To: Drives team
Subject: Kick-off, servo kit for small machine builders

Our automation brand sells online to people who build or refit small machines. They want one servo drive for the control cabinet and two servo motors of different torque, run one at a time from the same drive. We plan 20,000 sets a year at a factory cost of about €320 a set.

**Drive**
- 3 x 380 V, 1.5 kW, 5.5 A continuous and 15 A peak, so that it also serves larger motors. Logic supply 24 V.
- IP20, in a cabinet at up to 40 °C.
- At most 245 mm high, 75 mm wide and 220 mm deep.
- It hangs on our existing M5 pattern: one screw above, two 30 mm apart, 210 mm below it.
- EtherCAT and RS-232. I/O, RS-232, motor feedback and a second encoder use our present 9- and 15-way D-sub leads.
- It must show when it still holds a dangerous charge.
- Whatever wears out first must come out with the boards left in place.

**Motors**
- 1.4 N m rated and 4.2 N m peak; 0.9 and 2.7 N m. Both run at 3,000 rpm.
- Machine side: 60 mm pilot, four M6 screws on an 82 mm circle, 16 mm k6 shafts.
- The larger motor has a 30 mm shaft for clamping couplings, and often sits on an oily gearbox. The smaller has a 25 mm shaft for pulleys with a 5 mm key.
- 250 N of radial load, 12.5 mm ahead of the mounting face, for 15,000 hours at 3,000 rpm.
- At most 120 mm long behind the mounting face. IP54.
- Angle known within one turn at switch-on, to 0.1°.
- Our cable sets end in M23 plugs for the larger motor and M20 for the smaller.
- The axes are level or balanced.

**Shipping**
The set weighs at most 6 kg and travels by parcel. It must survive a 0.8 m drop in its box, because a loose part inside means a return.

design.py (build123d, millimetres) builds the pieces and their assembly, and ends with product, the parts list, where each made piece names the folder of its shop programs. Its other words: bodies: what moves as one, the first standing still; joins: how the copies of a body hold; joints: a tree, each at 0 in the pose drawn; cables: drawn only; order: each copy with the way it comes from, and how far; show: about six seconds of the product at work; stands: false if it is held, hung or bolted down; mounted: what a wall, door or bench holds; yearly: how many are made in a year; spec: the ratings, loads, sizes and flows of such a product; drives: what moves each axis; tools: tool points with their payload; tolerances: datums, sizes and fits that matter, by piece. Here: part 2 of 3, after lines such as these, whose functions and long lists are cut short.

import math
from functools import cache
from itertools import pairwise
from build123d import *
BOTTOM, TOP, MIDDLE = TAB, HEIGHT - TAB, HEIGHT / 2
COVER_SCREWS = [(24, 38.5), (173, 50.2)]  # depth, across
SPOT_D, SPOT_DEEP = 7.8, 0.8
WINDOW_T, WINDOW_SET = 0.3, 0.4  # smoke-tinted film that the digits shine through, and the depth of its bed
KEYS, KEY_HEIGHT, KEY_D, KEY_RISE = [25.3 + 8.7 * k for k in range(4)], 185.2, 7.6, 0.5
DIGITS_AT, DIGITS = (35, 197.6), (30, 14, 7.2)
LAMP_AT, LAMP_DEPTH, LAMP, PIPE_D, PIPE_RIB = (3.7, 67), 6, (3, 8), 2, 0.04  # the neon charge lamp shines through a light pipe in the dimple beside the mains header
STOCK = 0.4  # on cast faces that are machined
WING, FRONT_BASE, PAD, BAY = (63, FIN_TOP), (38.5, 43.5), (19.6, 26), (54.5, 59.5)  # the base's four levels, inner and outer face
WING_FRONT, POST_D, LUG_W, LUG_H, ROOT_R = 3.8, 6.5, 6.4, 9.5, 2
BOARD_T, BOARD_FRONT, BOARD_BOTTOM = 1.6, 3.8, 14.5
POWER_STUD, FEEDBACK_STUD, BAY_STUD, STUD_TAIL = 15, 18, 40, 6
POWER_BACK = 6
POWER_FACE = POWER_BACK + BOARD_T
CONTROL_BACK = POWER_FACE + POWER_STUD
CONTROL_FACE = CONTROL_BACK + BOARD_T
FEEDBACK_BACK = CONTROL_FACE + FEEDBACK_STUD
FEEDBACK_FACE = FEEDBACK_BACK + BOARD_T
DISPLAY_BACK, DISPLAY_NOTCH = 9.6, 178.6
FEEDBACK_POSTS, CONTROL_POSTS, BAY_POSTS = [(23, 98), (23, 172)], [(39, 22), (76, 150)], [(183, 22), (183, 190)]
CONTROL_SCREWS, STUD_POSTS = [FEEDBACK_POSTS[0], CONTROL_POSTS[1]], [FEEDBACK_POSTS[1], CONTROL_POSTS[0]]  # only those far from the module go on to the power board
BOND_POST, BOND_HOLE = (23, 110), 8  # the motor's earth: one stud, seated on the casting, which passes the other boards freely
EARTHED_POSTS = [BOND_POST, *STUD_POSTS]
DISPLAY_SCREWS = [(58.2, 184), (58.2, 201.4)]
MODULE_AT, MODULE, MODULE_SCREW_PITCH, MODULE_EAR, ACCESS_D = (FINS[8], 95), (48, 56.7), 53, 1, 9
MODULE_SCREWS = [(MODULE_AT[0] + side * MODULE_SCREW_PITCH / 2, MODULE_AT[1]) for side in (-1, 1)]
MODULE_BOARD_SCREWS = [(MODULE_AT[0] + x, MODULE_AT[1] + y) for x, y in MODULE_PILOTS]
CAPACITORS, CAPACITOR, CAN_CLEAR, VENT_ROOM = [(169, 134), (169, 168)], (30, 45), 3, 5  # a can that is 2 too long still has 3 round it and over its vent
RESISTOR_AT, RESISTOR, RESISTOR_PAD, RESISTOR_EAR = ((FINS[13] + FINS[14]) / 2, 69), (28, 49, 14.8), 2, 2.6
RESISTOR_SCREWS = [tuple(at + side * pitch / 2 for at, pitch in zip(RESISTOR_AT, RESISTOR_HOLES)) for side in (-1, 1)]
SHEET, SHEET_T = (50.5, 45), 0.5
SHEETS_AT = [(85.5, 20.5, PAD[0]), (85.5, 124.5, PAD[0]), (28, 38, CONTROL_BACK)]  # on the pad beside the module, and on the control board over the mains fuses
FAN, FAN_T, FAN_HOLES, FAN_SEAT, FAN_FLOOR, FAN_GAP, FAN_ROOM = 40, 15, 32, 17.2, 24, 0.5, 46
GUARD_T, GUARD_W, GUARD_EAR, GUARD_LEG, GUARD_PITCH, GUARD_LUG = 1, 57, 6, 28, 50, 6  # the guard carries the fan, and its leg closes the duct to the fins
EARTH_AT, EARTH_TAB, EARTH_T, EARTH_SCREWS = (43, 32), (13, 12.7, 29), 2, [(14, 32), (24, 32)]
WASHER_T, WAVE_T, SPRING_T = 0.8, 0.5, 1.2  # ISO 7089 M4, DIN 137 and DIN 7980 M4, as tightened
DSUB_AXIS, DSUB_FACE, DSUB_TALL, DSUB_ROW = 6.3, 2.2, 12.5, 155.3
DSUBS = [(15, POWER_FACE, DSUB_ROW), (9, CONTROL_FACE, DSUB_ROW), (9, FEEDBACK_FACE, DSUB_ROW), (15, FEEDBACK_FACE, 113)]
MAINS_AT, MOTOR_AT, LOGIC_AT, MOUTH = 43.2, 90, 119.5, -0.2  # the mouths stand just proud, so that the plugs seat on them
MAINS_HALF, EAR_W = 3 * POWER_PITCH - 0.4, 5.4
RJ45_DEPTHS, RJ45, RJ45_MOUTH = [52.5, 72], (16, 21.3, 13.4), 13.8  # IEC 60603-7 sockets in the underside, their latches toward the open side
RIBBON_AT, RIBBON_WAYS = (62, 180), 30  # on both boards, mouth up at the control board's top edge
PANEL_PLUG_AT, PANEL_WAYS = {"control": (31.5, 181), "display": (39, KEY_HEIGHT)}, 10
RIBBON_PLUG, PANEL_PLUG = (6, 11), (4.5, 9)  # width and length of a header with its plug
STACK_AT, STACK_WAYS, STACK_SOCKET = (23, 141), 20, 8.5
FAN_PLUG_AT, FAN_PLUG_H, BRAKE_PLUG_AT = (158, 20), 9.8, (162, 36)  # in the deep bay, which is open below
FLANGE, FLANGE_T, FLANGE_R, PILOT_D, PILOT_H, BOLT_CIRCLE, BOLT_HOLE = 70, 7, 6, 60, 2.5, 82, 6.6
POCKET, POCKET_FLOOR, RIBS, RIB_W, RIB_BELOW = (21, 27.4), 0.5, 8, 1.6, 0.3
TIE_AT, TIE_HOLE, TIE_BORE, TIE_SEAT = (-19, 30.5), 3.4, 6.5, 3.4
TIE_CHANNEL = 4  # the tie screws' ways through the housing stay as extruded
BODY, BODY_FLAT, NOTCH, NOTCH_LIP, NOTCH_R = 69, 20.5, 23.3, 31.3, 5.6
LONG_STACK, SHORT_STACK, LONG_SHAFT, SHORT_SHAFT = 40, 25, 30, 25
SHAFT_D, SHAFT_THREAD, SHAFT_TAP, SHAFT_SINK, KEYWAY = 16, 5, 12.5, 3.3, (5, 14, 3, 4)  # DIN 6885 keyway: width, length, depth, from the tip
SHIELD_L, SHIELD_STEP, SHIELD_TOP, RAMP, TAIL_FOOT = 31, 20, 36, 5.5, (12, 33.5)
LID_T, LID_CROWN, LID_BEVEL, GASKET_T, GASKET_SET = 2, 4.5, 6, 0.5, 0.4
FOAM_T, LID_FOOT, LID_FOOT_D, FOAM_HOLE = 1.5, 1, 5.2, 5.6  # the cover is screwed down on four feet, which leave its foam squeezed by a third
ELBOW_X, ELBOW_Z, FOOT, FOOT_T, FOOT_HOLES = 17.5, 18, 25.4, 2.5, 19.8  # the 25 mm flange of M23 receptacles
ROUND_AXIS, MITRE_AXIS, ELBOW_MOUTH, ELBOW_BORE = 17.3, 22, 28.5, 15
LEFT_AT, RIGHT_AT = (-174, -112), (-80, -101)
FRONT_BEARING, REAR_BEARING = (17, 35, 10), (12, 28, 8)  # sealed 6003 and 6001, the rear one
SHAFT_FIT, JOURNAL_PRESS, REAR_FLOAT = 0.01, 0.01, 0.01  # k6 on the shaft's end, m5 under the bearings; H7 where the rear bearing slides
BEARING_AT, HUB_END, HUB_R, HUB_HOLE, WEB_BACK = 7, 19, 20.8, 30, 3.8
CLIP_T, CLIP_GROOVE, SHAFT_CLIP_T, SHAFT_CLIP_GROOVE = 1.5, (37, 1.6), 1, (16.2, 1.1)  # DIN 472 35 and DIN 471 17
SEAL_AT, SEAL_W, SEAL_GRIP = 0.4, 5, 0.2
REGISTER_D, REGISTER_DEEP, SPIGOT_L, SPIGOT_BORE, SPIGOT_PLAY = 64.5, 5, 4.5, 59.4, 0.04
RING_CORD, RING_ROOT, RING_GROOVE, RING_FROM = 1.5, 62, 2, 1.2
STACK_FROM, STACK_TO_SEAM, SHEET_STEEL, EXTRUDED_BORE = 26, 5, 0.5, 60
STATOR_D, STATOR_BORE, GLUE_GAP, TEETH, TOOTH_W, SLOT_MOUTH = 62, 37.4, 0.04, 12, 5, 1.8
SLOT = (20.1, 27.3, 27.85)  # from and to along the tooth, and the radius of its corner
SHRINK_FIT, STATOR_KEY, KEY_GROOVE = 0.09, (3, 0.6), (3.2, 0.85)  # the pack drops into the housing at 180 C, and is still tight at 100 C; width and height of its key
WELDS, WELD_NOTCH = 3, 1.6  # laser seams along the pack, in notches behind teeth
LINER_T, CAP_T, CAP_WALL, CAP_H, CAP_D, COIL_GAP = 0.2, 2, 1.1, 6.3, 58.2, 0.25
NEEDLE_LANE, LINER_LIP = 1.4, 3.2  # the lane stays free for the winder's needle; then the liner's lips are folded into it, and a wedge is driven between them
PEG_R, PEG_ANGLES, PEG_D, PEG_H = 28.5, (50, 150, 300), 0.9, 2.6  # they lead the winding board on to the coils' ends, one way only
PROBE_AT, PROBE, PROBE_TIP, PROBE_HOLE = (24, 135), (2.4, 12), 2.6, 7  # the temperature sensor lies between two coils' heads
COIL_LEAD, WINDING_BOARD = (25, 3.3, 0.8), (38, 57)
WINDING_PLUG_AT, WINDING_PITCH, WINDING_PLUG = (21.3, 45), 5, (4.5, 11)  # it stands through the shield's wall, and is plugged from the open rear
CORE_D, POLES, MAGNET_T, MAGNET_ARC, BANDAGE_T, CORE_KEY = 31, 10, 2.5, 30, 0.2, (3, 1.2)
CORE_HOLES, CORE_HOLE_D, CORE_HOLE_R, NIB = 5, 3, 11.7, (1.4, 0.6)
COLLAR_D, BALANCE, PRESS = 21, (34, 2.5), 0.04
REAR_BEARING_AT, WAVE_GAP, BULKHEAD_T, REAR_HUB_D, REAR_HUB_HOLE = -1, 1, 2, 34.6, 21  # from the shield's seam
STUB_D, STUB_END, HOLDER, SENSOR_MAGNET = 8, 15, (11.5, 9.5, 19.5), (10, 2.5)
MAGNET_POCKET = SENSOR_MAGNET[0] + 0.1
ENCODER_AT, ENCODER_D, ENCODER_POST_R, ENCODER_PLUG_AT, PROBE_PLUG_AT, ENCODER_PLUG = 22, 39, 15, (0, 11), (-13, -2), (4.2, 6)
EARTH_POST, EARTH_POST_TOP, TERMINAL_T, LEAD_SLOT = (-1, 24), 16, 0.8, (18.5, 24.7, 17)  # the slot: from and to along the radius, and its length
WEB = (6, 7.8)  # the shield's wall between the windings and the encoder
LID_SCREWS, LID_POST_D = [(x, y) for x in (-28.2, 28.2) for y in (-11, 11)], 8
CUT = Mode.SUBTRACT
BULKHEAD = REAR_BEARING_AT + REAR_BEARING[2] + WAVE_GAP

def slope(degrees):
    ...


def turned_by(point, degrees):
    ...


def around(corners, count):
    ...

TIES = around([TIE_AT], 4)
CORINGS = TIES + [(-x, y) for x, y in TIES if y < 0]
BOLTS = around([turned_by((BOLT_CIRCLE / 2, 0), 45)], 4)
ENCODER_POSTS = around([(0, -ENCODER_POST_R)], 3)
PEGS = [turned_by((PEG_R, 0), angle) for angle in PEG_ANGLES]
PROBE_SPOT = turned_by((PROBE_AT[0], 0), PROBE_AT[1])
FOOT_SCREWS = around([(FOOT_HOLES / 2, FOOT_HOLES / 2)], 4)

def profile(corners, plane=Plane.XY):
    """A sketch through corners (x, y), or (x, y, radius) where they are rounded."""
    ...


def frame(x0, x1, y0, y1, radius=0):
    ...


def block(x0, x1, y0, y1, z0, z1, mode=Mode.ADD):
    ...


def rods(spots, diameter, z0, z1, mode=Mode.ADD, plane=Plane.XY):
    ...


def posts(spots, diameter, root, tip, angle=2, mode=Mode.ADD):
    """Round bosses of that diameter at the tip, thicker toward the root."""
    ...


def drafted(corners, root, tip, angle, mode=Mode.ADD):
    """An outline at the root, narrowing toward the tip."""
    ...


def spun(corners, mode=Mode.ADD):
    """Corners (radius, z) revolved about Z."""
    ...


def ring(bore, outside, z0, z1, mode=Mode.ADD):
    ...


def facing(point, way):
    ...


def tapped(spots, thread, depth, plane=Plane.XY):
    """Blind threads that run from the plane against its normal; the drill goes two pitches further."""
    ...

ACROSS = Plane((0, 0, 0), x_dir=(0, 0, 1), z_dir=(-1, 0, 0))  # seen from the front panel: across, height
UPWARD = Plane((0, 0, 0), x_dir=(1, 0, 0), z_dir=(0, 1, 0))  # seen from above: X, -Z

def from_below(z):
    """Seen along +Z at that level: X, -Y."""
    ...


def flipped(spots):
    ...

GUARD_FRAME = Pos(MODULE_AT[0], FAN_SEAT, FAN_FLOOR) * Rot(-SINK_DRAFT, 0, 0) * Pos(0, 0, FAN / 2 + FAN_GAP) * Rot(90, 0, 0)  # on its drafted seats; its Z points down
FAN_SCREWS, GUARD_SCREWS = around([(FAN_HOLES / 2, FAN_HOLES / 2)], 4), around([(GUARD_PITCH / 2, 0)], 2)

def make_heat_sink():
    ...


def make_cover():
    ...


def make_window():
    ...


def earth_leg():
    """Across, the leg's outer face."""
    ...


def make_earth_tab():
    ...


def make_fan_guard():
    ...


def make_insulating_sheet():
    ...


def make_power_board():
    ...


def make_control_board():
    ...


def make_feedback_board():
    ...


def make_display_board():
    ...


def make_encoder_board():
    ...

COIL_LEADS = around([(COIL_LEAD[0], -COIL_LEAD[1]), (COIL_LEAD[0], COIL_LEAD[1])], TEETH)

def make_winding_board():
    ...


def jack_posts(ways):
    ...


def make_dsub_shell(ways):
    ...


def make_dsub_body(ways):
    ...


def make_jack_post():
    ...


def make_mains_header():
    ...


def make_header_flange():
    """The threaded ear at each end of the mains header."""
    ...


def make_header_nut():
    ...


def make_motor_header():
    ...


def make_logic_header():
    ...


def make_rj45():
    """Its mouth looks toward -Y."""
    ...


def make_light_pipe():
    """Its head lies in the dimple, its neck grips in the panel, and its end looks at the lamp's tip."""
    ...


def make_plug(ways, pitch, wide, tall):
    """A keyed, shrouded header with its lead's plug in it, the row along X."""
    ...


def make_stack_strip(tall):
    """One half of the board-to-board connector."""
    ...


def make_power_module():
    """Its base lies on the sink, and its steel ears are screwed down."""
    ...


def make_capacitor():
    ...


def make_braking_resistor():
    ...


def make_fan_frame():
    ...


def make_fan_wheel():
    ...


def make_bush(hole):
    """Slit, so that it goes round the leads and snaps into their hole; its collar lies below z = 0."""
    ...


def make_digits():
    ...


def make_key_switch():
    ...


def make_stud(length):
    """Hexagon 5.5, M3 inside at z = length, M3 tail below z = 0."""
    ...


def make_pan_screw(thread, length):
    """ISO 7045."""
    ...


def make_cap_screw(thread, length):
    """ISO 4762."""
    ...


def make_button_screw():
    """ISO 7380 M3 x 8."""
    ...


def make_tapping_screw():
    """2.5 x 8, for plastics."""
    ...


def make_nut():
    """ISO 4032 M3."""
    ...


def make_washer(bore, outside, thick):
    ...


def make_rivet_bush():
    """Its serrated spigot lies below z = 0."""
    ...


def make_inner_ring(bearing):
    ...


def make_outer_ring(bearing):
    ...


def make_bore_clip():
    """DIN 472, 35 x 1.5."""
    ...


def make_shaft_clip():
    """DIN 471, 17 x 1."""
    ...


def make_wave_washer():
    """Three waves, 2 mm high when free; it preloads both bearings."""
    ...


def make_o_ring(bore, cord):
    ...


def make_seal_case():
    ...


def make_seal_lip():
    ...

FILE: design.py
# ---- Motors: castings and housing

def spigot(face, way):
    """Corners (radius, z) of a spigot's turned outside with its O-ring groove, from the face to the tip."""
    r, root = (REGISTER_D - SPIGOT_PLAY) / 2, RING_ROOT / 2
    steps = [(r, 0), (r, RING_FROM), (root, RING_FROM), (root, RING_FROM + RING_GROOVE), (r, RING_FROM + RING_GROOVE), (r, SPIGOT_L - 0.5), (r - 0.5, SPIGOT_L)]
    return [(radius, face + way * z) for radius, z in steps]


FLANGE_PARTING = FLANGE_T + STOCK
BEARING_END = BEARING_AT + FRONT_BEARING[2]


def flange_front_room():
    """The cored bearing bore, and the hole through its shoulder to the hub's end."""
    r = FRONT_BEARING[1] / 2 - STOCK
    return [(r, -PILOT_H), (r - 0.5, BEARING_END - STOCK), (HUB_HOLE / 2 + 0.1, BEARING_END - STOCK), (HUB_HOLE / 2, HUB_END)]


@cache
def flange_casting():
    tip, spigot_r, pilot_r = FLANGE_T + SPIGOT_L, REGISTER_D / 2 + STOCK, PILOT_D / 2 + STOCK
    with BuildPart() as flange:
        drafted(frame(-FLANGE / 2, FLANGE / 2, -FLANGE / 2, FLANGE / 2, FLANGE_R), FLANGE_PARTING, -STOCK, 1.5)
        spun([(0, -PILOT_H), (pilot_r, -PILOT_H), (pilot_r + 0.1, -STOCK), (spigot_r + 0.15, FLANGE_PARTING), (spigot_r, tip), (0, tip)])
        spun([(0, tip), (0, WEB_BACK), (SPIGOT_BORE / 2 - 0.5, WEB_BACK, 1.2), (SPIGOT_BORE / 2, tip)], CUT)
        spun([(0, WEB_BACK), (HUB_R + 2.5, WEB_BACK), (HUB_R + 0.5, WEB_BACK + 1.5), (HUB_R, HUB_END, 0.8), (0, HUB_END)])
        spun([(POCKET[0], -PILOT_H), (POCKET[0] + 0.4, POCKET_FLOOR, 0.8), (POCKET[1] - 0.4, POCKET_FLOOR, 0.8), (POCKET[1], -PILOT_H)], CUT)
        rib = [(-RIB_W / 2 - 0.3, POCKET_FLOOR + 0.5), (-RIB_W / 2, RIB_BELOW - PILOT_H), (RIB_W / 2, RIB_BELOW - PILOT_H), (RIB_W / 2 + 0.3, POCKET_FLOOR + 0.5)]
        for k in range(RIBS):
            extrude(profile(rib, Plane.YZ.offset(POCKET[0] - 0.5)).rotate(Axis.Z, (k + 0.5) * 360 / RIBS), POCKET[1] - POCKET[0] + 1)
        spun([(0, -PILOT_H), *flange_front_room(), (0, HUB_END)], CUT)
        posts(BOLTS, BOLT_HOLE - 1.2, -STOCK, FLANGE_PARTING, 2.5, CUT)
    return flange.part


def pilot_face():
    """Corners (radius, z) of the turned pilot and mounting face."""
    return [(PILOT_D / 2 - 0.4, -PILOT_H), (PILOT_D / 2, 0.4 - PILOT_H), (PILOT_D / 2, 0), (FLANGE, 0)]


def front_seat():
    """Corners (radius, z) of the bored seat."""
    r = FRONT_BEARING[1] / 2
    return [(r + 0.5, -PILOT_H), (r, 0.5 - PILOT_H), (r, BEARING_END), (HUB_HOLE / 2 - 0.5, BEARING_END)]


def make_flange():
    with BuildPart() as flange:
        add(flange_casting())
        spun(pilot_face() + [(FLANGE, -PILOT_H)], CUT)
        spun(front_seat() + [(HUB_HOLE / 2 - 0.5, -PILOT_H)], CUT)
        ring(HUB_HOLE, CLIP_GROOVE[0], BEARING_AT - CLIP_GROOVE[1], BEARING_AT, CUT)
        spun([(FLANGE, FLANGE_T), *spigot(FLANGE_T, 1), (FLANGE, FLANGE_T + SPIGOT_L)], CUT)
        rods(BOLTS, BOLT_HOLE, 0, FLANGE_T, CUT)
        rods(TIES, TIE_HOLE, 0, FLANGE_T, CUT)
        rods(TIES, TIE_BORE, 0, TIE_SEAT, CUT)
    return flange.part


def body_outline():
    """A square whose corners are relieved for the mounting screws."""
    return around([(BODY / 2, BODY_FLAT, 1.5), (NOTCH_LIP, NOTCH, 2), (NOTCH, NOTCH, NOTCH_R), (NOTCH, NOTCH_LIP, 2), (BODY_FLAT, BODY / 2, 1.5)], 4)


def seam(stack):
    """Where the housing meets the rear shield."""
    return STACK_FROM + stack + STACK_TO_SEAM


def housing_bores(stack):
    """Corners (radius, z) of the front and the rear bore, each from its mouth."""
    r, rear = REGISTER_D / 2, seam(stack)
    return ([(r + 0.4, FLANGE_T), (r, FLANGE_T + 0.7), (r, FLANGE_T + REGISTER_DEEP), (EXTRUDED_BORE / 2 - 0.5, FLANGE_T + REGISTER_DEEP)],
            [(r + 0.4, rear), (r, rear - 0.7), (r, rear - REGISTER_DEEP + 0.3), (STATOR_D / 2 + 0.3, rear - REGISTER_DEEP + 0.3), (STATOR_D / 2, rear - REGISTER_DEEP),
             (STATOR_D / 2, STACK_FROM), (EXTRUDED_BORE / 2 - 0.5, STACK_FROM)])


def extruded_bore():
    """With the groove that keys the stator; the registers at both ends are wider than it."""
    with BuildSketch() as bore:
        Circle(EXTRUDED_BORE / 2)
        add(profile(frame(-KEY_GROOVE[0] / 2, KEY_GROOVE[0] / 2, -STATOR_D / 2 - KEY_GROOVE[1], 0, 0.3)))
    return bore.sketch


def make_housing(stack):
    with BuildPart() as housing:
        extrude(profile(body_outline(), Plane.XY.offset(FLANGE_T)), seam(stack) - FLANGE_T)
        extrude(extruded_bore(), seam(stack), mode=CUT)
        rods(TIES, TIE_CHANNEL, 0, seam(stack), CUT)
        for bore in housing_bores(stack):
            spun(bore + [(bore[-1][0], bore[0][1])], CUT)
    return housing.part


def make_long_housing():
    return make_housing(LONG_STACK)


def make_short_housing():
    return make_housing(SHORT_STACK)


SHIELD_DRAFT = 0.9


def tail_outline(inset=0, top=SHIELD_TOP):
    """The shield's rear end: square at the top, where the elbows stand, and bevelled below."""
    side = BODY / 2 - inset
    right = [(TAIL_FOOT[0] - 0.3 * inset, inset - TAIL_FOOT[1], 3), (side, 0.6 * inset - BODY_FLAT + 1.5, 3), (side, top, 3)]
    return right + [(-x, y, r) for x, y, r in right[::-1]]


def shield_room():
    """The encoder's room at its mouth."""
    return tail_outline(3.6, SHIELD_TOP - 5.5)


def shield_ramps():
    """The air in front of the facets that lead up to the elbows' pad."""
    with BuildPart() as ramps:
        extrude(profile([(-1, BODY / 2), (0.5, BODY / 2), (RAMP, SHIELD_TOP + 1.5), (RAMP, FLANGE), (-1, FLANGE)], ACROSS), FLANGE, both=True)
        foot, far = (BODY / 2 + BODY_FLAT) / math.sqrt(2), (BODY / 2 + SHIELD_TOP) / math.sqrt(2)
        for angle in (45, 135):
            extrude(profile([(foot, -1), (foot, 0), (far, RAMP), (FLANGE, RAMP), (FLANGE, -1)], Plane.XZ).rotate(Axis.Z, angle), 10, both=True)
    return ramps.part


def shield_front_room():
    """Corners (radius, z) from the bulkhead's hole over the hub to the spigot's tip."""
    seat, mouth = REAR_BEARING[1] / 2 - STOCK, REAR_BEARING_AT - 0.5
    return [(REAR_HUB_HOLE / 2 - 0.2, BULKHEAD + BULKHEAD_T), (REAR_HUB_HOLE / 2, BULKHEAD - STOCK), (seat - 0.4, BULKHEAD - STOCK), (seat, mouth), (REAR_HUB_D / 2, mouth, 0.8),
            (REAR_HUB_D / 2 + 0.4, WEB[0], 1), (SPIGOT_BORE / 2 - 0.5, WEB[0], 1), (SPIGOT_BORE / 2, -SPIGOT_L)]


def lead_slot():
    """The way for the winding's plug through the bulkhead."""
    near, far, long = LEAD_SLOT
    return [turned_by(c, WINDING_PLUG_AT[1]) for c in frame(near, far, -long / 2, long / 2, 1.5)]


@cache
def shield_casting():
    top, floor, hub, spigot_r = SHIELD_TOP + 0.8, WEB[1], BULKHEAD + BULKHEAD_T, REGISTER_D / 2 + STOCK
    lower = [c for c in body_outline() if c[1] < 0]
    (x0, y0, _), (x1, y1, _) = tail_outline()[:2]
    x2, y2 = x1 + (x1 - x0) / 4, y1 + (y1 - y0) / 4
    with BuildPart() as step:
        block(-FLANGE, FLANGE, -FLANGE, 0, SHIELD_STEP, SHIELD_L)
        drafted([(x0, y0, 3), (x2, y2), (x2, 9), (-x2, 9), (-x2, y2), (-x0, y0, 3)], SHIELD_STEP, SHIELD_L, 1.5, CUT)
    with BuildPart() as shield:
        drafted([(BODY / 2, top, 3), (-BODY / 2, top, 3), *lower], -STOCK, SHIELD_L, SHIELD_DRAFT)
        add(step.part, mode=CUT)
        add(shield_ramps(), mode=CUT)
        spun([(0, -SPIGOT_L), (spigot_r, -SPIGOT_L), (spigot_r + 0.15, -STOCK), (0, -STOCK)])
        drafted(shield_room(), SHIELD_L, floor, 2, CUT)
        drafted(lead_slot(), WEB[0] - 1, floor, 4, CUT)
        posts([PROBE_SPOT], PROBE_HOLE, WEB[0] - 1, floor, 4, CUT)
        spun([(0, floor), (REAR_HUB_D / 2, floor), (REAR_HUB_D / 2 - 0.5, hub, 1), (0, hub)])
        posts([tie for tie in TIES if tie[1] > 0], 4.8, floor, TIE_TAP + 2.4, 3)
        posts(ENCODER_POSTS, 5.6, floor, ENCODER_AT, 2.5)
        posts([EARTH_POST], POST_D, floor, EARTH_POST_TOP, 3)
        posts(LID_SCREWS, LID_POST_D, floor, SHIELD_L, 1.5)
        posts([(x, SHIELD_TOP - 5.7) for x in sorted({x for x, _ in ELBOW_SCREWS})], 5.6, floor, SHIELD_L, 1.5)  # ribs that keep the elbows' threads blind
        posts(CORINGS, 1.9, -STOCK, 4, 3, CUT)  # leads for the tie screws' holes, and their like in the heavy corners
        spun([(0, hub), *shield_front_room(), (0, -SPIGOT_L)], CUT)
    return shield.part


def rear_seat():
    """Corners (radius, z) of the bored seat."""
    r, mouth = (REAR_BEARING[1] + REAR_FLOAT) / 2, REAR_BEARING_AT - 0.5
    return [(r + 0.4, mouth), (r, mouth + 0.4), (r, BULKHEAD), (REAR_HUB_HOLE / 2 - 0.5, BULKHEAD)]


ELBOWS = [(ELBOW_X, ELBOW_Z), (-ELBOW_X, ELBOW_Z)]  # power, feedback
ELBOW_SCREWS = [(x + u, z + v) for x, z in ELBOWS for u, v in FOOT_SCREWS]
WIRE_HOLE, TIE_TAP, FOOT_TAP, LID_TAP, POST_TAP, EARTH_TAP = 12, 8.2, 5.8, 6, 5.4, 5.5


def make_rear_shield():
    with BuildPart() as shield:
        add(shield_casting())
        spun([(FLANGE, 0), *spigot(0, -1), (FLANGE, -SPIGOT_L)], CUT)
        spun(rear_seat() + [(REAR_HUB_HOLE / 2 - 0.5, REAR_BEARING_AT - 0.5)], CUT)
        block(-FLANGE, FLANGE, SHIELD_TOP, FLANGE, 0, SHIELD_L, CUT)
        rods(flipped(ELBOWS), WIRE_HOLE, SHIELD_TOP - 8, SHIELD_TOP, CUT, UPWARD)
        tapped(flipped(ELBOW_SCREWS), 2.5, FOOT_TAP, UPWARD.offset(SHIELD_TOP))
        tapped(flipped(TIES), 3, TIE_TAP, from_below(0))
        tapped(LID_SCREWS, 3, LID_TAP, Plane.XY.offset(SHIELD_L))
        tapped(ENCODER_POSTS, 2.5, POST_TAP, Plane.XY.offset(ENCODER_AT))
        tapped([EARTH_POST], 3, EARTH_TAP, Plane.XY.offset(EARTH_POST_TOP))
    return shield.part


def crown_outline(inset):
    """The cover's raised middle."""
    return around([(24 - inset, 12 - 0.4 * inset, 3), (12 - 0.4 * inset, 24 - inset, 3)], 4)


def lid_outline():
    """The shield's rear end, with its upper corners bevelled."""
    *lower, (side, top, _) = tail_outline(0.5)[:3]
    right = [*lower, (side, top - LID_BEVEL, 3), (side - LID_BEVEL, top, 3)]
    return right + [(-x, y, r) for x, y, r in right[::-1]]


def make_encoder_cover():
    with BuildPart() as cover:
        drafted(lid_outline(), 0, LID_T, 3)
        drafted(crown_outline(0), LID_T, LID_CROWN, 10)
        drafted(crown_outline(2), 0, LID_CROWN - LID_T, 10, CUT)
        posts(LID_SCREWS, LID_FOOT_D, 0, -LID_FOOT, 5)  # left bare, so that they earth the cover
        posts(LID_SCREWS, 3.2, LID_T, -LID_FOOT, 3, CUT)
    return cover.part


def make_cover_gasket():
    with BuildPart() as gasket:
        extrude(profile(lid_outline()), FOAM_T)
        extrude(profile(crown_outline(2)), FOAM_T, mode=CUT)
        rods(LID_SCREWS, FOAM_HOLE, 0, FOAM_T, CUT)
    return gasket.part


# ---- Motors: stator

def beside_lane(x, off):
    """The point so far out along the tooth that lies so far off the slot's middle."""
    return x, x * slope(180 / TEETH) - off / math.cos(math.pi / TEETH)


def slot_half(inset=0):
    """Half a slot beside the tooth that lies along X, from its mouth to the middle of its floor."""
    near, far, corner, side = SLOT[0] + inset, SLOT[1] - inset, SLOT[2] - inset, TOOTH_W / 2 + inset
    return [beside_lane(near, SLOT_MOUTH / 2), (near, side), (far, side), (far, math.sqrt(corner ** 2 - far ** 2)), turned_by((corner, 0), 180 / TEETH)]


def both_halves(half):
    return half + [turned_by((x, -y), 360 / TEETH) for x, y in half[-2::-1]]


def slot_outline():
    """A slot, run out into the bore."""
    x, y = slot_half()[0]
    return both_halves([(x - 3, y - 3 * slope(180 / TEETH))] + slot_half())


def make_stator_lamination():
    with BuildPart() as lamination:
        with BuildSketch():
            Circle((STATOR_D + SHRINK_FIT) / 2)
            with Locations((0, -STATOR_D / 2)):
                RectangleRounded(STATOR_KEY[0], 2 * STATOR_KEY[1], 0.3)
            with PolarLocations(STATOR_D / 2, WELDS):
                Circle(WELD_NOTCH / 2, mode=CUT)
            Circle(STATOR_BORE / 2, mode=CUT)
            with PolarLocations(0, TEETH):
                Polygon(*slot_outline()[::-1], align=None, mode=CUT)
        extrude(amount=SHEET_STEEL)
    return lamination.part


WEDGE_T = NEEDLE_LANE - 2 * LINER_T


def make_slot_liner(stack):
    """It stands out at both ends, and its lips wrap the coils at the slot's mouth, to keep the wire off the core's edges."""
    outer, inner = ([beside_lane(SLOT[0] + LINER_T + LINER_LIP, WEDGE_T / 2 + inset), beside_lane(SLOT[0] + inset, WEDGE_T / 2 + inset), *slot_half(inset)[1:]] for inset in (0, LINER_T))
    with BuildPart() as liner:
        extrude(profile(both_halves(outer) + both_halves(inner)[::-1], Plane.XY.offset(-CAP_T)), stack + 2 * CAP_T, dir=(0, 0, 1))
    return liner.part


def make_slot_wedge(stack):
    """It shuts the slot, and parts its two coils."""
    near, far = math.hypot(*beside_lane(SLOT[0], 0)), SLOT[2] - COIL_GAP
    with BuildPart() as wedge:
        extrude(profile([turned_by(c, 180 / TEETH) for c in frame(near, far, -WEDGE_T / 2, WEDGE_T / 2)], Plane.XY.offset(-CAP_T)), stack + 2 * CAP_T)
    return wedge.part


def make_winding_sensor():
    with BuildPart() as sensor:
        r = PROBE[0] / 2
        spun([(0, 0), (r, 0, r - 0.05), (r, PROBE[1]), (0, PROBE[1])])
    return sensor.part


def make_end_insulator():
    with BuildPart() as cap:
        inner = CAP_D / 2 - CAP_WALL
        spun([(inner - 0.1, 0), (CAP_D / 2, 0), (CAP_D / 2 - 0.1, CAP_H), (inner, CAP_H)])
        with PolarLocations((SLOT[0] - CAP_WALL + inner + 0.4) / 2, TEETH):
            Box(inner + 0.4 - SLOT[0] + CAP_WALL, TOOTH_W, CAP_T, align=(Align.CENTER, Align.CENTER, Align.MIN))
        for k in range(TEETH):
            drafted([turned_by(c, 360 * k / TEETH) for c in frame(SLOT[0] - CAP_WALL - 0.1, SLOT[0], -4, 4)], 0, CAP_H - 1.5, 1)
        posts(PEGS, PEG_D - 0.1, CAP_H, CAP_H + PEG_H, 1.5)
    return cap.part


def make_coil(stack):
    near, far, eye = SLOT[0] + COIL_GAP, SLOT[1] - COIL_GAP, TOOTH_W / 2 + LINER_T
    with BuildPart() as coil:
        layers = []
        for x in (near, far):
            half = beside_lane(x, NEEDLE_LANE / 2)[1]
            head = CAP_T + half - eye
            layers.append(profile(frame(-half, half, -head, stack + head, half - eye + 0.3), Plane.YZ.offset(x)))
        loft(layers, ruled=True)
        rods([(0, 0)], 2 * (SLOT[2] - COIL_GAP), -CAP_H, stack + CAP_H, Mode.INTERSECT)
        block(near, far, -eye, eye, -CAP_T, stack + CAP_T, CUT)
        rods(COIL_LEADS[:2], COIL_LEAD[2], stack + CAP_T, stack + CAP_H + BOARD_T + 0.4)
    return coil.part


# ---- Motors: rotor

def shaft_outline(stack, reach):
    """Corners (radius, z) from the tip to the rear end."""
    rear, tip, journal, stub = seam(stack), SHAFT_D / 2, (FRONT_BEARING[0] + JOURNAL_PRESS) / 2, STUB_D / 2
    collar_end, shoulder, small = STACK_FROM - BALANCE[1], seam(stack) + REAR_BEARING_AT, (REAR_BEARING[0] + JOURNAL_PRESS) / 2
    nose = (SHAFT_D + SHAFT_FIT) / 2
    return [(nose - 1, -reach), (nose, 1 - reach), (nose, 0), (journal - 0.3, 0), (journal, 0.8), (journal, BEARING_END), (COLLAR_D / 2, BEARING_END),
            (COLLAR_D / 2, collar_end), (tip, collar_end), (tip, shoulder - 0.5), (tip - 0.3, shoulder), (small, shoulder), (small, shoulder + REAR_BEARING[2] + 0.5),
            (small - 0.5, shoulder + REAR_BEARING[2] + 1), (stub, shoulder + REAR_BEARING[2] + 1), (stub, rear + STUB_END - 0.5), (stub - 0.3, rear + STUB_END)]


def core_keyway(stack):
    """From, to and width; it is open toward the rear."""
    return STACK_FROM - 2, seam(stack) + REAR_BEARING_AT + 2, CORE_KEY[0] + 0.1


def make_shaft(stack, reach, keyed):
    with BuildPart() as shaft:
        spun([(0, -reach), *shaft_outline(stack, reach), (0, seam(stack) + STUB_END)])
        ring(SHAFT_CLIP_GROOVE[0], COLLAR_D, BEARING_AT - SHAFT_CLIP_GROOVE[1], BEARING_AT, CUT)
        tapped([(0, 0)], SHAFT_THREAD, SHAFT_TAP, from_below(-reach))
        spun([(0, -reach), (SHAFT_SINK, -reach), (0, SHAFT_SINK - reach)], CUT)
        start, end, wide = core_keyway(stack)
        with BuildSketch(UPWARD.offset(SHAFT_D / 2 - CORE_KEY[1] - 0.2)):
            with Locations((0, -(start + end) / 2)):
                SlotOverall(end - start, wide, rotation=90)
        extrude(amount=CORE_KEY[1] + 0.2, mode=CUT)
        if keyed:
            wide, long, deep, back = KEYWAY
            with BuildSketch(UPWARD.offset(SHAFT_D / 2 - deep)):
                with Locations((0, reach - back - long / 2)):
                    SlotOverall(long, wide, rotation=90)
            extrude(amount=deep + 0.2, mode=CUT)
    return shaft.part


def make_long_shaft():
    return make_shaft(LONG_STACK, LONG_SHAFT, False)


def make_short_shaft():
    return make_shaft(SHORT_STACK, SHORT_SHAFT, True)


CORE_HOLE_SPOTS = around([(0, -CORE_HOLE_R)], CORE_HOLES)


def make_rotor_lamination():
    """A tongue keys it to the shaft, and nibs space the magnets."""
    with BuildPart() as lamination:
        with BuildSketch():
            Circle(CORE_D / 2)
            with PolarLocations(CORE_D / 2, POLES, 180 / POLES):
                Rectangle(2 * NIB[1], NIB[0])
            Circle((SHAFT_D + GLUE_GAP) / 2, mode=CUT)
            with Locations((0, SHAFT_D / 2)):
                Rectangle(CORE_KEY[0], 2 * CORE_KEY[1])
            with Locations(*CORE_HOLE_SPOTS):
                Circle(CORE_HOLE_D / 2, mode=CUT)
        extrude(amount=SHEET_STEEL)
    return lamination.part


def make_magnet(stack):
    with BuildPart() as magnet:
        revolve(profile(frame(CORE_D / 2, CORE_D / 2 + MAGNET_T, 0, stack), Plane.XZ).rotate(Axis.Z, -MAGNET_ARC / 2), Axis.Z, MAGNET_ARC)
    return magnet.part


def make_bandage(stack):
    with BuildPart() as bandage:
        ring(CORE_D + 2 * MAGNET_T, CORE_D + 2 * MAGNET_T + 2 * BANDAGE_T, 0, stack)
    return bandage.part


def make_balance_ring():
    """It goes on warm, and is drilled as the rotor's balance needs."""
    bore, outside, wide = (SHAFT_D - PRESS) / 2, BALANCE[0] / 2, BALANCE[1]
    with BuildPart() as disc:
        spun([(bore, 0), (outside, 0), (outside, wide - 0.3), (outside - 0.3, wide), (bore + 0.5, wide), (bore, wide - 0.5)])
    return disc.part


def make_magnet_holder():
    """A brass cap keeps the sensor's magnet off the steel shaft; the rear bearing passes over it."""
    outside, start, end = HOLDER[0] / 2, HOLDER[1], HOLDER[2]
    bore, pocket = (STUB_D + GLUE_GAP) / 2, MAGNET_POCKET / 2
    with BuildPart() as holder:
        spun([(0, STUB_END), (bore, STUB_END), (bore, start + 0.4), (bore + 0.4, start), (outside - 0.3, start), (outside, start + 0.3), (outside, end),
              (pocket, end), (pocket, end - SENSOR_MAGNET[1]), (0, end - SENSOR_MAGNET[1])])
    return holder.part


def make_sensor_magnet():
    with BuildPart() as magnet:
        rods([(0, 0)], SENSOR_MAGNET[0], 0, SENSOR_MAGNET[1])
    return magnet.part


def make_ring_terminal():
    with BuildPart() as terminal:
        rods([(0, 0)], 6, 0, TERMINAL_T)
        block(0, 5, -1.5, 1.5, 0, TERMINAL_T)
        block(4.6, 8.5, -1.5, 1.5, 0, 3)
        rods([(0, 0)], 3.2, 0, 1, CUT)
    return terminal.part

# ---- Motors: elbow connectors, bought. A foot stands on y = 0; the parts of a barrel lie about Z, with the neck at z = 0

def foot_plate(thick):
    extrude(profile(frame(-FOOT / 2, FOOT / 2, -FOOT / 2, FOOT / 2, 2.4), UPWARD), thick)
    rods(FOOT_SCREWS, 2.7, 0, thick, CUT, UPWARD)


def make_foot_gasket():
    with BuildPart() as gasket:
        foot_plate(GASKET_T)
        rods([(0, 0)], ELBOW_BORE, 0, GASKET_T, CUT, UPWARD)
    return gasket.part


ROUND_FOOT, MITRE_FOOT, SWIVEL_D = 5.2, 10.6, 18


def make_round_foot():
    with BuildPart() as foot:
        foot_plate(FOOT_T)
        rods([(0, 0)], 23, FOOT_T, ROUND_FOOT, Mode.ADD, UPWARD)
        rods([(0, 0)], SWIVEL_D, 0, ROUND_FOOT, CUT, UPWARD)
    return foot.part


def make_octagon_foot():
    with BuildPart() as foot:
        foot_plate(FOOT_T)
        extrude(profile(around([(FOOT / 2, -3, 1), (FOOT / 2, 3, 1)], 4), UPWARD.offset(FOOT_T)), MITRE_FOOT - FOOT_T)
        rods([(0, 0)], SWIVEL_D, 0, MITRE_FOOT, CUT, UPWARD)
    return foot.part


def make_round_elbow():
    with BuildPart() as elbow:
        spun([(0, -12.5), (11.6, -12.5), (12, -12), (12, 11.8, 9.5), (0, 11.8)])
        rods([(0, 0)], 23, ROUND_FOOT - ROUND_AXIS, 0, Mode.ADD, UPWARD)
        rods([(0, 0)], SWIVEL_D, 0.5 - ROUND_AXIS, ROUND_FOOT - ROUND_AXIS, Mode.ADD, UPWARD)
        for side in (-1, 1):  # the pointed grip on each cheek
            extrude(profile([(-7, 2), (-4.5, -4), (-6, -9), (4, -9), (4, -3), (-2.5, -1)], ACROSS.offset(side * 9)), side * 2.9)
        rods([(0, 0)], ELBOW_BORE + 1, -13, 7.8, CUT)
        rods([(0, 0)], ELBOW_BORE, -ROUND_AXIS, 0, CUT, UPWARD)
    return elbow.part


def make_mitre_elbow():
    r = 10.8
    with BuildPart() as elbow:
        spun([(0, -15), (r + 0.3, -15), (r + 0.8, -14.4), (r + 0.8, -11.5), (r, -10.5), (r, r), (0, r)])
        block(-2.8, 2.8, 0, r + 0.7, -14.4, r)
        extrude(profile([(-r - 2, -r - 2), (r + 2, r + 2), (r + 2, -r - 2)], ACROSS), 2 * r, both=True, mode=CUT)
        with BuildPart() as neck:
            rods([(0, 0)], 2 * r - 0.2, MITRE_FOOT - MITRE_AXIS, r, Mode.ADD, UPWARD)
            extrude(profile([(-r - 2, -r - 1), (r + 2, r + 3), (-r - 2, r + 3)], ACROSS), 2 * r, both=True, mode=CUT)
        extrude(profile([(r - 4, r + 1), (r + 1, r - 4), (r + 1, r + 1)], ACROSS), 2 * r, both=True, mode=CUT)
        rods([(0, 0)], SWIVEL_D, 0.5 - MITRE_AXIS, MITRE_FOOT - MITRE_AXIS, Mode.ADD, UPWARD)
        rods([(0, 0)], ELBOW_BORE + 1, -16, 7.8, CUT)
        rods([(0, 0)], ELBOW_BORE, -MITRE_AXIS, 0, CUT, UPWARD)
    return elbow.part


def threaded_barrel(r, end, turns):
    """Corners (radius, z) of a shell with a thread of 1 mm pitch, from its mouth."""
    first = end - turns - 0.5
    return [(r - 1.5, -ELBOW_MOUTH), (r - 0.6, -ELBOW_MOUTH), (r - 0.2, 0.5 - ELBOW_MOUTH), (r - 0.2, first - 0.3),
            *[c for k in range(turns) for c in ((r + 0.05, first + k + 0.2, 0.3), (r - 0.35, first + k + 0.7, 0.3))], (r, end - 0.3), (r, end)]


def make_large_shell():
    """M23 x 1."""
    with BuildPart() as shell:
        spun(threaded_barrel(11.5, -14.2, 8) + [(10.5, -14.2), (10.5, -12.5), (10, -12.5)])
    return shell.part


def make_small_shell():
    """M20 x 1."""
    with BuildPart() as shell:
        spun(threaded_barrel(10, -16.5, 6) + [(9.4, -16.5), (9.4, -15), (8.5, -15)])
    return shell.part


def contact_spots(ways):
    if ways == 6:
        return around([(0, 4.6)], 5) + [(0, 0)]
    return around([(0, 5.8)], 9) + around([(0, 2.3)], 3)


def make_blue_insert():
    with BuildPart() as insert:
        spun([(8.6, 0.8 - ELBOW_MOUTH), (10, 0.8 - ELBOW_MOUTH), (10, -12.5), (7, -12.5), (7, -19.5), (8.3, -19.5)])
        with PolarLocations(8.2, 5, 90):
            with Locations((0, 0, -23)):
                Box(1.2, 1.6, 8)
    return insert.part


def make_contact_carrier(ways):
    with BuildPart() as carrier:
        rods([(0, 0)], 14, -19.5, -12.5)
        rods(contact_spots(ways), 2 if ways == 6 else 1.1, -19.5, -12.5, CUT)
    return carrier.part


def make_contact_pin(diameter):
    with BuildPart() as pin:
        spun([(0, -25.5), (diameter / 2, -25.5, 0.4 * diameter), (diameter / 2, -10), (0, -10)])
    return pin.part


def make_black_insert(ways):
    with BuildPart() as insert:
        spun([(0, 1.2 - ELBOW_MOUTH), (7.6, 1.2 - ELBOW_MOUTH), (7.6, -21), (8.5, -21), (8.5, -15), (7.5, -15), (7.5, -10), (0, -10)])
        rods(contact_spots(ways), 3 if ways == 6 else 1.9, -ELBOW_MOUTH, -20, CUT)
    return insert.part


def make_coding_tag():
    with BuildPart() as tag:
        spun([(0, 0.6), (3.6, 0.6), (4, 0), (5, 0), (5, 2), (0, 2)])
        block(0, 9.5, -7, -2, 0, 1)
    return tag.part


# ---- Where things stand

DRIVE = Plane((0, 0, 0), x_dir=(-1, 0, 0), z_dir=(0, 1, 0)).location
LEFT = Pos(*LEFT_AT, FLANGE / 2) * DRIVE
RIGHT = Pos(*RIGHT_AT, FLANGE / 2) * DRIVE
MOTORS = [(LEFT, LONG_STACK), (RIGHT, SHORT_STACK)]
SHIELDS = [place * Pos(0, 0, seam(stack)) for place, stack in MOTORS]
FEET = [shield * Pos(x, SHIELD_TOP + GASKET_SET, z) for shield in SHIELDS for x, z in ELBOWS]
BARRELS = [foot * Pos(0, axis, 0) for foot, axis in zip(FEET, [ROUND_AXIS] * 2 + [MITRE_AXIS] * 2)]
POWER, CONTROL, FEEDBACK = (DRIVE * Pos(0, 0, face) for face in (POWER_FACE, CONTROL_FACE, FEEDBACK_FACE))
DISPLAY = DRIVE * ACROSS.offset(BOARD_T - DISPLAY_BACK).location
SOCKETS = [DRIVE * Pos(0, height, face) for _, face, height in DSUBS]
GUARD = DRIVE * GUARD_FRAME
FAN_PLACE = GUARD * Pos(0, 0, -FAN_T)
EARTH = DRIVE * facing((0, EARTH_AT[1], EARTH_AT[0]), (-1, 0, 0))
OVER, UPRIGHT = Rot(180, 0, 0), Rot(-90, 0, 0)
RIBBON_PLUGS = [board * Pos(*RIBBON_AT, RIBBON_PLUG[0] / 2) * UPRIGHT for board in (POWER, CONTROL)]
PANEL_PLUGS = [CONTROL * Pos(*PANEL_PLUG_AT["control"], PANEL_PLUG[0] / 2) * UPRIGHT, DISPLAY * Pos(*PANEL_PLUG_AT["display"], -BOARD_T) * OVER]
WINDING_PLUGS = [shield * Rot(0, 0, WINDING_PLUG_AT[1]) * Pos(WINDING_PLUG_AT[0], 0, CAP_H + BOARD_T - STACK_TO_SEAM) * Rot(0, 0, -90) for shield in SHIELDS]
PROBES = [shield * Pos(*PROBE_SPOT, PROBE_TIP - STACK_TO_SEAM) for shield in SHIELDS]
PROBE_PLUGS = [shield * Pos(*PROBE_PLUG_AT, ENCODER_AT + BOARD_T) * Rot(0, 0, 90) for shield in SHIELDS]


def sheets(place, stack):
    return [place * Pos(0, 0, STACK_FROM + k * SHEET_STEEL) for k in range(round(stack / SHEET_STEEL))]


def circle_of(place, count):
    return [place * Pos(0, 0, STACK_FROM) * Rot(0, 0, 360 * k / count) for k in range(count)]


def copies(piece, places):
    return [place * piece for place in places]


def from_ribs(spots, level):
    """Screws and studs that go in from the ribbed side."""
    return [DRIVE * Pos(x, y, level) * OVER for x, y in spots]


if __name__ == "__main__":
    ear_at = MAINS_HALF + EAR_W / 2
    assembly = Compound(children=[
        DRIVE * make_heat_sink(),  # Heat sink-1
        DRIVE * make_cover(),  # Cover-1
        DRIVE * ACROSS.offset(-WINDOW_SET).location * make_window(),  # Window-1
        DRIVE * make_earth_tab(),  # Earth tab-1
        EARTH * Pos(0, 0, -EARTH_T) * OVER * make_rivet_bush(),  # Earth bush-1
        EARTH * make_washer(4.3, 9, WASHER_T),  # Earth washer-1
        EARTH * Pos(0, 0, WASHER_T) * make_washer(4.3, 9, WAVE_T),  # Earth lock washer-1
        EARTH * Pos(0, 0, WASHER_T + WAVE_T) * make_pan_screw(4, 8),  # Earth screw-1
        *copies(make_insulating_sheet(), [DRIVE * Pos(x, y, z - SHEET_T) for x, y, z in SHEETS_AT]),  # Insulating sheet
        DRIVE * Pos(*RESISTOR_AT, BAY[0] - RESISTOR_PAD) * make_braking_resistor(),  # Braking resistor-1
        DRIVE * Plane((0, LAMP_AT[1], LAMP_AT[0]), x_dir=(0, 0, 1), z_dir=(1, 0, 0)).location * make_light_pipe(),  # Light pipe-1
        FAN_PLACE * make_fan_frame(),  # Fan frame-1
        FAN_PLACE * make_fan_wheel(),  # Fan wheel-1
        GUARD * make_fan_guard(),  # Fan guard-1
        *copies(make_pan_screw(3, 20), [GUARD * Pos(x, y, GUARD_T) for x, y in FAN_SCREWS]),  # Fan screw
        *copies(make_nut(), [FAN_PLACE * Pos(x, y) * OVER for x, y in FAN_SCREWS]),  # Fan nut
        *copies(make_pan_screw(3, 8), [GUARD * Pos(x, y, GUARD_T) for x, y in GUARD_SCREWS]),  # Guard screw
        POWER * Pos(0, 0, -BOARD_T) * make_power_board(),  # Power board-1
        CONTROL * Pos(0, 0, -BOARD_T) * make_control_board(),  # Control board-1
        FEEDBACK * Pos(0, 0, -BOARD_T) * make_feedback_board(),  # Feedback board-1
        DISPLAY * Pos(0, 0, -BOARD_T) * make_display_board(),  # Display board-1
        POWER * Pos(*MODULE_AT) * make_power_module(),  # Power module-1
        *copies(make_capacitor(), [POWER * Pos(x, y) for x, y in CAPACITORS]),  # Bus capacitor
        POWER * Pos(0, MAINS_AT) * make_mains_header(),  # Mains header-1
        *copies(make_header_flange(), [POWER * Pos(0, MAINS_AT + y) for y in (-ear_at, ear_at)]),  # Header ear
        *copies(make_header_nut(), [POWER * Pos(0, MAINS_AT + y) for y in (-ear_at, ear_at)]),  # Header nut
        POWER * Pos(0, MOTOR_AT) * make_motor_header(),  # Motor header-1
        POWER * Pos(0, LOGIC_AT) * make_logic_header(),  # Logic header-1
        *copies(make_dsub_body(15), SOCKETS[::3]),  # Socket 15
        *copies(make_dsub_shell(15), SOCKETS[::3]),  # Socket shell 15
        *copies(make_dsub_body(9), SOCKETS[1:3]),  # Socket 9
        *copies(make_dsub_shell(9), SOCKETS[1:3]),  # Socket shell 9
        *copies(make_jack_post(), [place * facing((DSUB_FACE, y, z), (-1, 0, 0)) for place, (ways, _, _) in zip(SOCKETS, DSUBS) for z, y in jack_posts(ways)]),  # Jack post
        *copies(make_rj45(), [CONTROL * Pos(depth, RJ45_MOUTH) for depth in RJ45_DEPTHS]),  # Fieldbus socket
        *copies(make_plug(RIBBON_WAYS // 2, 2, *RIBBON_PLUG), RIBBON_PLUGS),  # Ribbon plug
        *copies(make_plug(PANEL_WAYS, 2, *PANEL_PLUG), PANEL_PLUGS),  # Panel plug
        POWER * Pos(*FAN_PLUG_AT) * make_plug(2, 2.5, 5.8, FAN_PLUG_H),  # Fan plug-1
        POWER * Pos(*BRAKE_PLUG_AT) * make_plug(2, 7.92, 8.5, 14),  # Resistor plug-1
        CONTROL * Pos(*STACK_AT) * make_stack_strip(STACK_SOCKET),  # Stacking socket-1
        CONTROL * Pos(*STACK_AT, STACK_SOCKET) * make_stack_strip(FEEDBACK_STUD - STACK_SOCKET),  # Stacking header-1
        DISPLAY * Pos(*DIGITS_AT) * make_digits(),  # Digits-1
        *copies(make_key_switch(), [DISPLAY * Pos(key, KEY_HEIGHT) for key in KEYS]),  # Key switch
        *copies(make_stud(FEEDBACK_STUD), from_ribs(FEEDBACK_POSTS, FEEDBACK_BACK)),  # Feedback stud
        *copies(make_stud(POWER_STUD), from_ribs(STUD_POSTS, CONTROL_BACK)),  # Power stud
        *copies(make_stud(BAY_STUD), from_ribs([*BAY_POSTS, BOND_POST], POWER_FACE + BAY_STUD)),  # Bay stud
        *copies(make_pan_screw(3, 6), from_ribs(CONTROL_SCREWS, CONTROL_BACK) + from_ribs(BAY_POSTS, POWER_BACK) + [DISPLAY * Pos(x, y) for x, y in DISPLAY_SCREWS]),  # Board screw
        *copies(make_pan_screw(3, 8), from_ribs(EARTH_SCREWS, earth_leg() - WAVE_T) + from_ribs(RESISTOR_SCREWS, BAY[0] - RESISTOR_PAD - RESISTOR_EAR)),  # Sink screw
        *copies(make_pan_screw(3, 8), from_ribs(EARTHED_POSTS, POWER_BACK - WAVE_T)),  # Bond screw
        *copies(make_washer(3.2, 7, WAVE_T), from_ribs(EARTHED_POSTS, POWER_BACK)),  # Bond washer
        *copies(make_tapping_screw(), from_ribs(MODULE_BOARD_SCREWS, POWER_BACK)),  # Module board screw
        *copies(make_washer(3.2, 7, WAVE_T), from_ribs(EARTH_SCREWS, earth_leg()) + [shield * Pos(*EARTH_POST, EARTH_POST_TOP + TERMINAL_T) for shield in SHIELDS]),  # Lock washer
        *copies(make_washer(4.1, 7, SPRING_T), from_ribs(MODULE_SCREWS, PAD[0] - MODULE_EAR)),  # Module washer
        *copies(make_cap_screw(4, 8), from_ribs(MODULE_SCREWS, PAD[0] - MODULE_EAR - SPRING_T)),  # Module screw
        *copies(make_button_screw(), [DRIVE * facing((x, y, z), (0, out, 0)) for y, out in ((TOP - SPOT_DEEP, 1), (BOTTOM + SPOT_DEEP, -1)) for x, z in COVER_SCREWS]),  # Cover screw
        *copies(make_flange(), [LEFT, RIGHT]),  # Flange
        LEFT * make_long_housing(),  # Long housing-1
        RIGHT * make_short_housing(),  # Short housing-1
        *copies(make_rear_shield(), SHIELDS),  # Rear shield
        *copies(make_cover_gasket(), [shield * Pos(0, 0, SHIELD_L - (FOAM_T - LID_FOOT) / 2) for shield in SHIELDS]),  # Cover gasket
        *copies(make_encoder_cover(), [shield * Pos(0, 0, SHIELD_L + LID_FOOT) for shield in SHIELDS]),  # Encoder cover
        *copies(make_pan_screw(3, 8), [shield * Pos(x, y, SHIELD_L + LID_FOOT + LID_T) for shield in SHIELDS for x, y in LID_SCREWS]),  # Lid screw
        *copies(make_cap_screw(3, 75), [LEFT * Pos(x, y, TIE_SEAT) * OVER for x, y in TIES]),  # Long tie screw
        *copies(make_cap_screw(3, 60), [RIGHT * Pos(x, y, TIE_SEAT) * OVER for x, y in TIES]),  # Short tie screw
        *copies(make_o_ring(RING_ROOT, RING_CORD), [place * Pos(0, 0, z) for place, stack in MOTORS for z in (FLANGE_T + RING_FROM + RING_GROOVE / 2, seam(stack) - RING_FROM - RING_GROOVE / 2)]),  # Housing O-ring
        LEFT * make_long_shaft(),  # Long shaft-1
        RIGHT * make_short_shaft(),  # Short shaft-1
        *copies(make_outer_ring(FRONT_BEARING), [place * Pos(0, 0, BEARING_AT) for place, _ in MOTORS]),  # Front outer ring
        *copies(make_inner_ring(FRONT_BEARING), [place * Pos(0, 0, BEARING_AT) for place, _ in MOTORS]),  # Front inner ring
        *copies(make_outer_ring(REAR_BEARING), [shield * Pos(0, 0, REAR_BEARING_AT) for shield in SHIELDS]),  # Rear outer ring
        *copies(make_inner_ring(REAR_BEARING), [shield * Pos(0, 0, REAR_BEARING_AT) for shield in SHIELDS]),  # Rear inner ring
        *copies(make_wave_washer(), [shield * Pos(0, 0, BULKHEAD - WAVE_GAP) for shield in SHIELDS]),  # Wave washer
        *copies(make_bore_clip(), [place * Pos(0, 0, BEARING_AT - CLIP_T) for place, _ in MOTORS]),  # Bore clip
        *copies(make_shaft_clip(), [place * Pos(0, 0, BEARING_AT - SHAFT_CLIP_T) for place, _ in MOTORS]),  # Shaft clip
        LEFT * Pos(0, 0, SEAL_AT) * make_seal_case(),  # Seal case-1
        LEFT * Pos(0, 0, SEAL_AT) * make_seal_lip(),  # Seal lip-1
        *copies(make_stator_lamination(), sheets(LEFT, LONG_STACK) + sheets(RIGHT, SHORT_STACK)),  # Stator lamination
        *copies(make_end_insulator(), [place * end for place, stack in MOTORS for end in (Pos(0, 0, STACK_FROM) * OVER, Pos(0, 0, STACK_FROM + stack))]),  # End insulator
        *copies(make_slot_liner(LONG_STACK), circle_of(LEFT, TEETH)),  # Long slot liner
        *copies(make_slot_liner(SHORT_STACK), circle_of(RIGHT, TEETH)),  # Short slot liner
        *copies(make_coil(LONG_STACK), circle_of(LEFT, TEETH)),  # Long coil
        *copies(make_coil(SHORT_STACK), circle_of(RIGHT, TEETH)),  # Short coil
        *copies(make_slot_wedge(LONG_STACK), circle_of(LEFT, TEETH)),  # Long slot wedge
        *copies(make_slot_wedge(SHORT_STACK), circle_of(RIGHT, TEETH)),  # Short slot wedge
        *copies(make_winding_board(), [place * Pos(0, 0, STACK_FROM + stack + CAP_H) for place, stack in MOTORS]),  # Winding board
        *copies(make_plug(3, WINDING_PITCH, *WINDING_PLUG), WINDING_PLUGS),  # Winding plug
        *copies(make_winding_sensor(), PROBES),  # Winding sensor
        *copies(make_rotor_lamination(), sheets(LEFT, LONG_STACK) + sheets(RIGHT, SHORT_STACK)),  # Rotor lamination
        *copies(make_magnet(LONG_STACK), circle_of(LEFT, POLES)),  # Long magnet
        *copies(make_magnet(SHORT_STACK), circle_of(RIGHT, POLES)),  # Short magnet
        LEFT * Pos(0, 0, STACK_FROM) * make_bandage(LONG_STACK),  # Long bandage-1
        RIGHT * Pos(0, 0, STACK_FROM) * make_bandage(SHORT_STACK),  # Short bandage-1
        *copies(make_balance_ring(), [place * Pos(0, 0, z) * OVER for place, stack in MOTORS for z in (STACK_FROM, STACK_FROM + stack + BALANCE[1])]),  # Balance ring
        *copies(make_magnet_holder(), SHIELDS),  # Magnet holder
        *copies(make_sensor_magnet(), [shield * Pos(0, 0, HOLDER[2] - SENSOR_MAGNET[1]) for shield in SHIELDS]),  # Sensor magnet
        *copies(make_encoder_board(), [shield * Pos(0, 0, ENCODER_AT) for shield in SHIELDS]),  # Encoder board
        *copies(make_plug(12, 1.25, *ENCODER_PLUG), [shield * Pos(*ENCODER_PLUG_AT, ENCODER_AT + BOARD_T) for shield in SHIELDS]),  # Encoder plug
        *copies(make_plug(2, 1.25, *ENCODER_PLUG), PROBE_PLUGS),  # Sensor plug
        *copies(make_pan_screw(2.5, 6), [shield * Pos(x, y, ENCODER_AT + BOARD_T) for shield in SHIELDS for x, y in ENCODER_POSTS]),  # Encoder screw
        *copies(make_ring_terminal(), [shield * Pos(*EARTH_POST, EARTH_POST_TOP) for shield in SHIELDS]),  # Earth terminal
        *copies(make_pan_screw(3, 6), [shield * Pos(*EARTH_POST, EARTH_POST_TOP + TERMINAL_T + WAVE_T) for shield in SHIELDS]),  # Terminal screw
        *copies(make_foot_gasket(), [foot * Pos(0, -(GASKET_T + GASKET_SET) / 2, 0) for foot in FEET]),  # Foot gasket
        *copies(make_bush(WIRE_HOLE), [foot * facing((0, -GASKET_SET, 0), (0, -1, 0)) for foot in FEET]),  # Wire bush
        *copies(make_round_foot(), FEET[:2]),  # Round foot
        *copies(make_octagon_foot(), FEET[2:]),  # Octagon foot
        *copies(make_cap_screw(2.5, 8), [foot * facing((x, FOOT_T, z), (0, 1, 0)) for foot in FEET for x, z in FOOT_SCREWS]),  # Foot screw
        *copies(make_round_elbow(), BARRELS[:2]),  # Round elbow
        *copies(make_large_shell(), BARRELS[:2]),  # Large shell
        *copies(make_o_ring(21, 2), [barrel * Pos(0, 0, -13.35) for barrel in BARRELS[:2]]),  # Red seal
        *copies(make_blue_insert(), BARRELS[:2]),  # Blue insert
        BARRELS[0] * make_contact_carrier(6),  # Power carrier-1
        BARRELS[1] * make_contact_carrier(12),  # Signal carrier-1
        *copies(make_contact_pin(2), [BARRELS[0] * Pos(x, y) for x, y in contact_spots(6)]),  # Power pin
        *copies(make_contact_pin(1.1), [BARRELS[1] * Pos(x, y) for x, y in contact_spots(12)]),  # Signal pin
        *copies(make_mitre_elbow(), BARRELS[2:]),  # Mitre elbow
        *copies(make_small_shell(), BARRELS[2:]),  # Small shell
        BARRELS[2] * make_black_insert(6),  # Power insert-1
        BARRELS[3] * make_black_insert(12),  # Signal insert-1
        FEET[3] * Pos(-6.5, 11.5, FOOT / 2) * make_coding_tag(),  # Coding tag-1
    ])


# ---- The product

def names(piece, first, count):
    return [f"{piece}-{first + k}" for k in range(count)]


def point(place, *local):
    return [round(v, 3) for v in (place * Pos(*local)).position]


def way(place, *local):
    return [round(a - b, 4) for a, b in zip((place * Pos(*local)).position, place.position)]


def cable(d, finish, *stations):
    """Stations are (place, point, direction), the last two in that place's frame."""
    return {"d": d, "finish": finish, "through": [["frame", point(place, *at), way(place, *along)] for place, at, along in stations]}


def put(what, side=None, travel=30):
    return {"put": [what] if isinstance(what, str) else what, **({"from": side, "travel": travel} if side else {})}


def group(name, *steps):
    return {"group": name, "steps": list(steps)}


AHEAD, BEHIND, ABOVE, BELOW, PANEL, INSIDE = [0, -1, 0], [0, 1, 0], [0, 0, 1], [0, 0, -1], [1, 0, 0], [-1, 0, 0]
SIDES = ["left", "right"]


def motor_copies(k):
    """The copies of motor k, 0 for the left and 1 for the right, by their parts in it."""
    size, n = ["Long", "Short"][k], k + 1
    first, count = 1 + k * round(LONG_STACK / SHEET_STEEL), round(MOTORS[k][1] / SHEET_STEEL)
    one = {piece: f"{piece}-{n}" for piece in (
        "Flange", "Rear shield", "Cover gasket", "Encoder cover", "Front outer ring", "Front inner ring", "Rear outer ring", "Rear inner ring", "Wave washer", "Bore clip",
        "Shaft clip", "Winding board", "Winding plug", "Winding sensor", "Magnet holder", "Sensor magnet", "Encoder board", "Encoder plug", "Sensor plug", "Earth terminal", "Terminal screw")}
    return {**one, "housing": f"{size} housing-1", "shaft": f"{size} shaft-1", "bandage": f"{size} bandage-1",
            "stator": names("Stator lamination", first, count), "core": names("Rotor lamination", first, count),
            "liners": names(f"{size} slot liner", 1, TEETH), "wedges": names(f"{size} slot wedge", 1, TEETH), "coils": names(f"{size} coil", 1, TEETH), "magnets": names(f"{size} magnet", 1, POLES),
            "insulators": names("End insulator", 2 * k + 1, 2), "balance": names("Balance ring", 2 * k + 1, 2), "O-rings": names("Housing O-ring", 2 * k + 1, 2),
            "lock washer": f"Lock washer-{n + 2}", "ties": names(f"{size} tie screw", 1, 4), "lid screws": names("Lid screw", 4 * k + 1, 4), "encoder screws": names("Encoder screw", 3 * k + 1, 3),
            "bushes": names("Wire bush", 2 * k + 1, 2), "gaskets": names("Foot gasket", 2 * k + 1, 2), "feet": names(["Round foot", "Octagon foot"][k], 1, 2), "foot screws": names("Foot screw", 8 * k + 1, 8),
            "elbows": ELBOW_UNITS[2 * k:2 * k + 2]}


ELBOW_UNITS = [["Round elbow-1", "Large shell-1", "Red seal-1", "Blue insert-1", "Power carrier-1", *names("Power pin", 1, 6)],
               ["Round elbow-2", "Large shell-2", "Red seal-2", "Blue insert-2", "Signal carrier-1", *names("Signal pin", 1, 12)],
               ["Mitre elbow-1", "Small shell-1", "Power insert-1"], ["Mitre elbow-2", "Small shell-2", "Signal insert-1"]]
PARTS = [motor_copies(k) for k in range(2)]


def rotor(m):
    return [m["shaft"], *m["core"], *m["magnets"], m["bandage"], *m["balance"], m["Front inner ring"], m["Rear inner ring"], m["Shaft clip"], m["Magnet holder"], m["Sensor magnet"]]
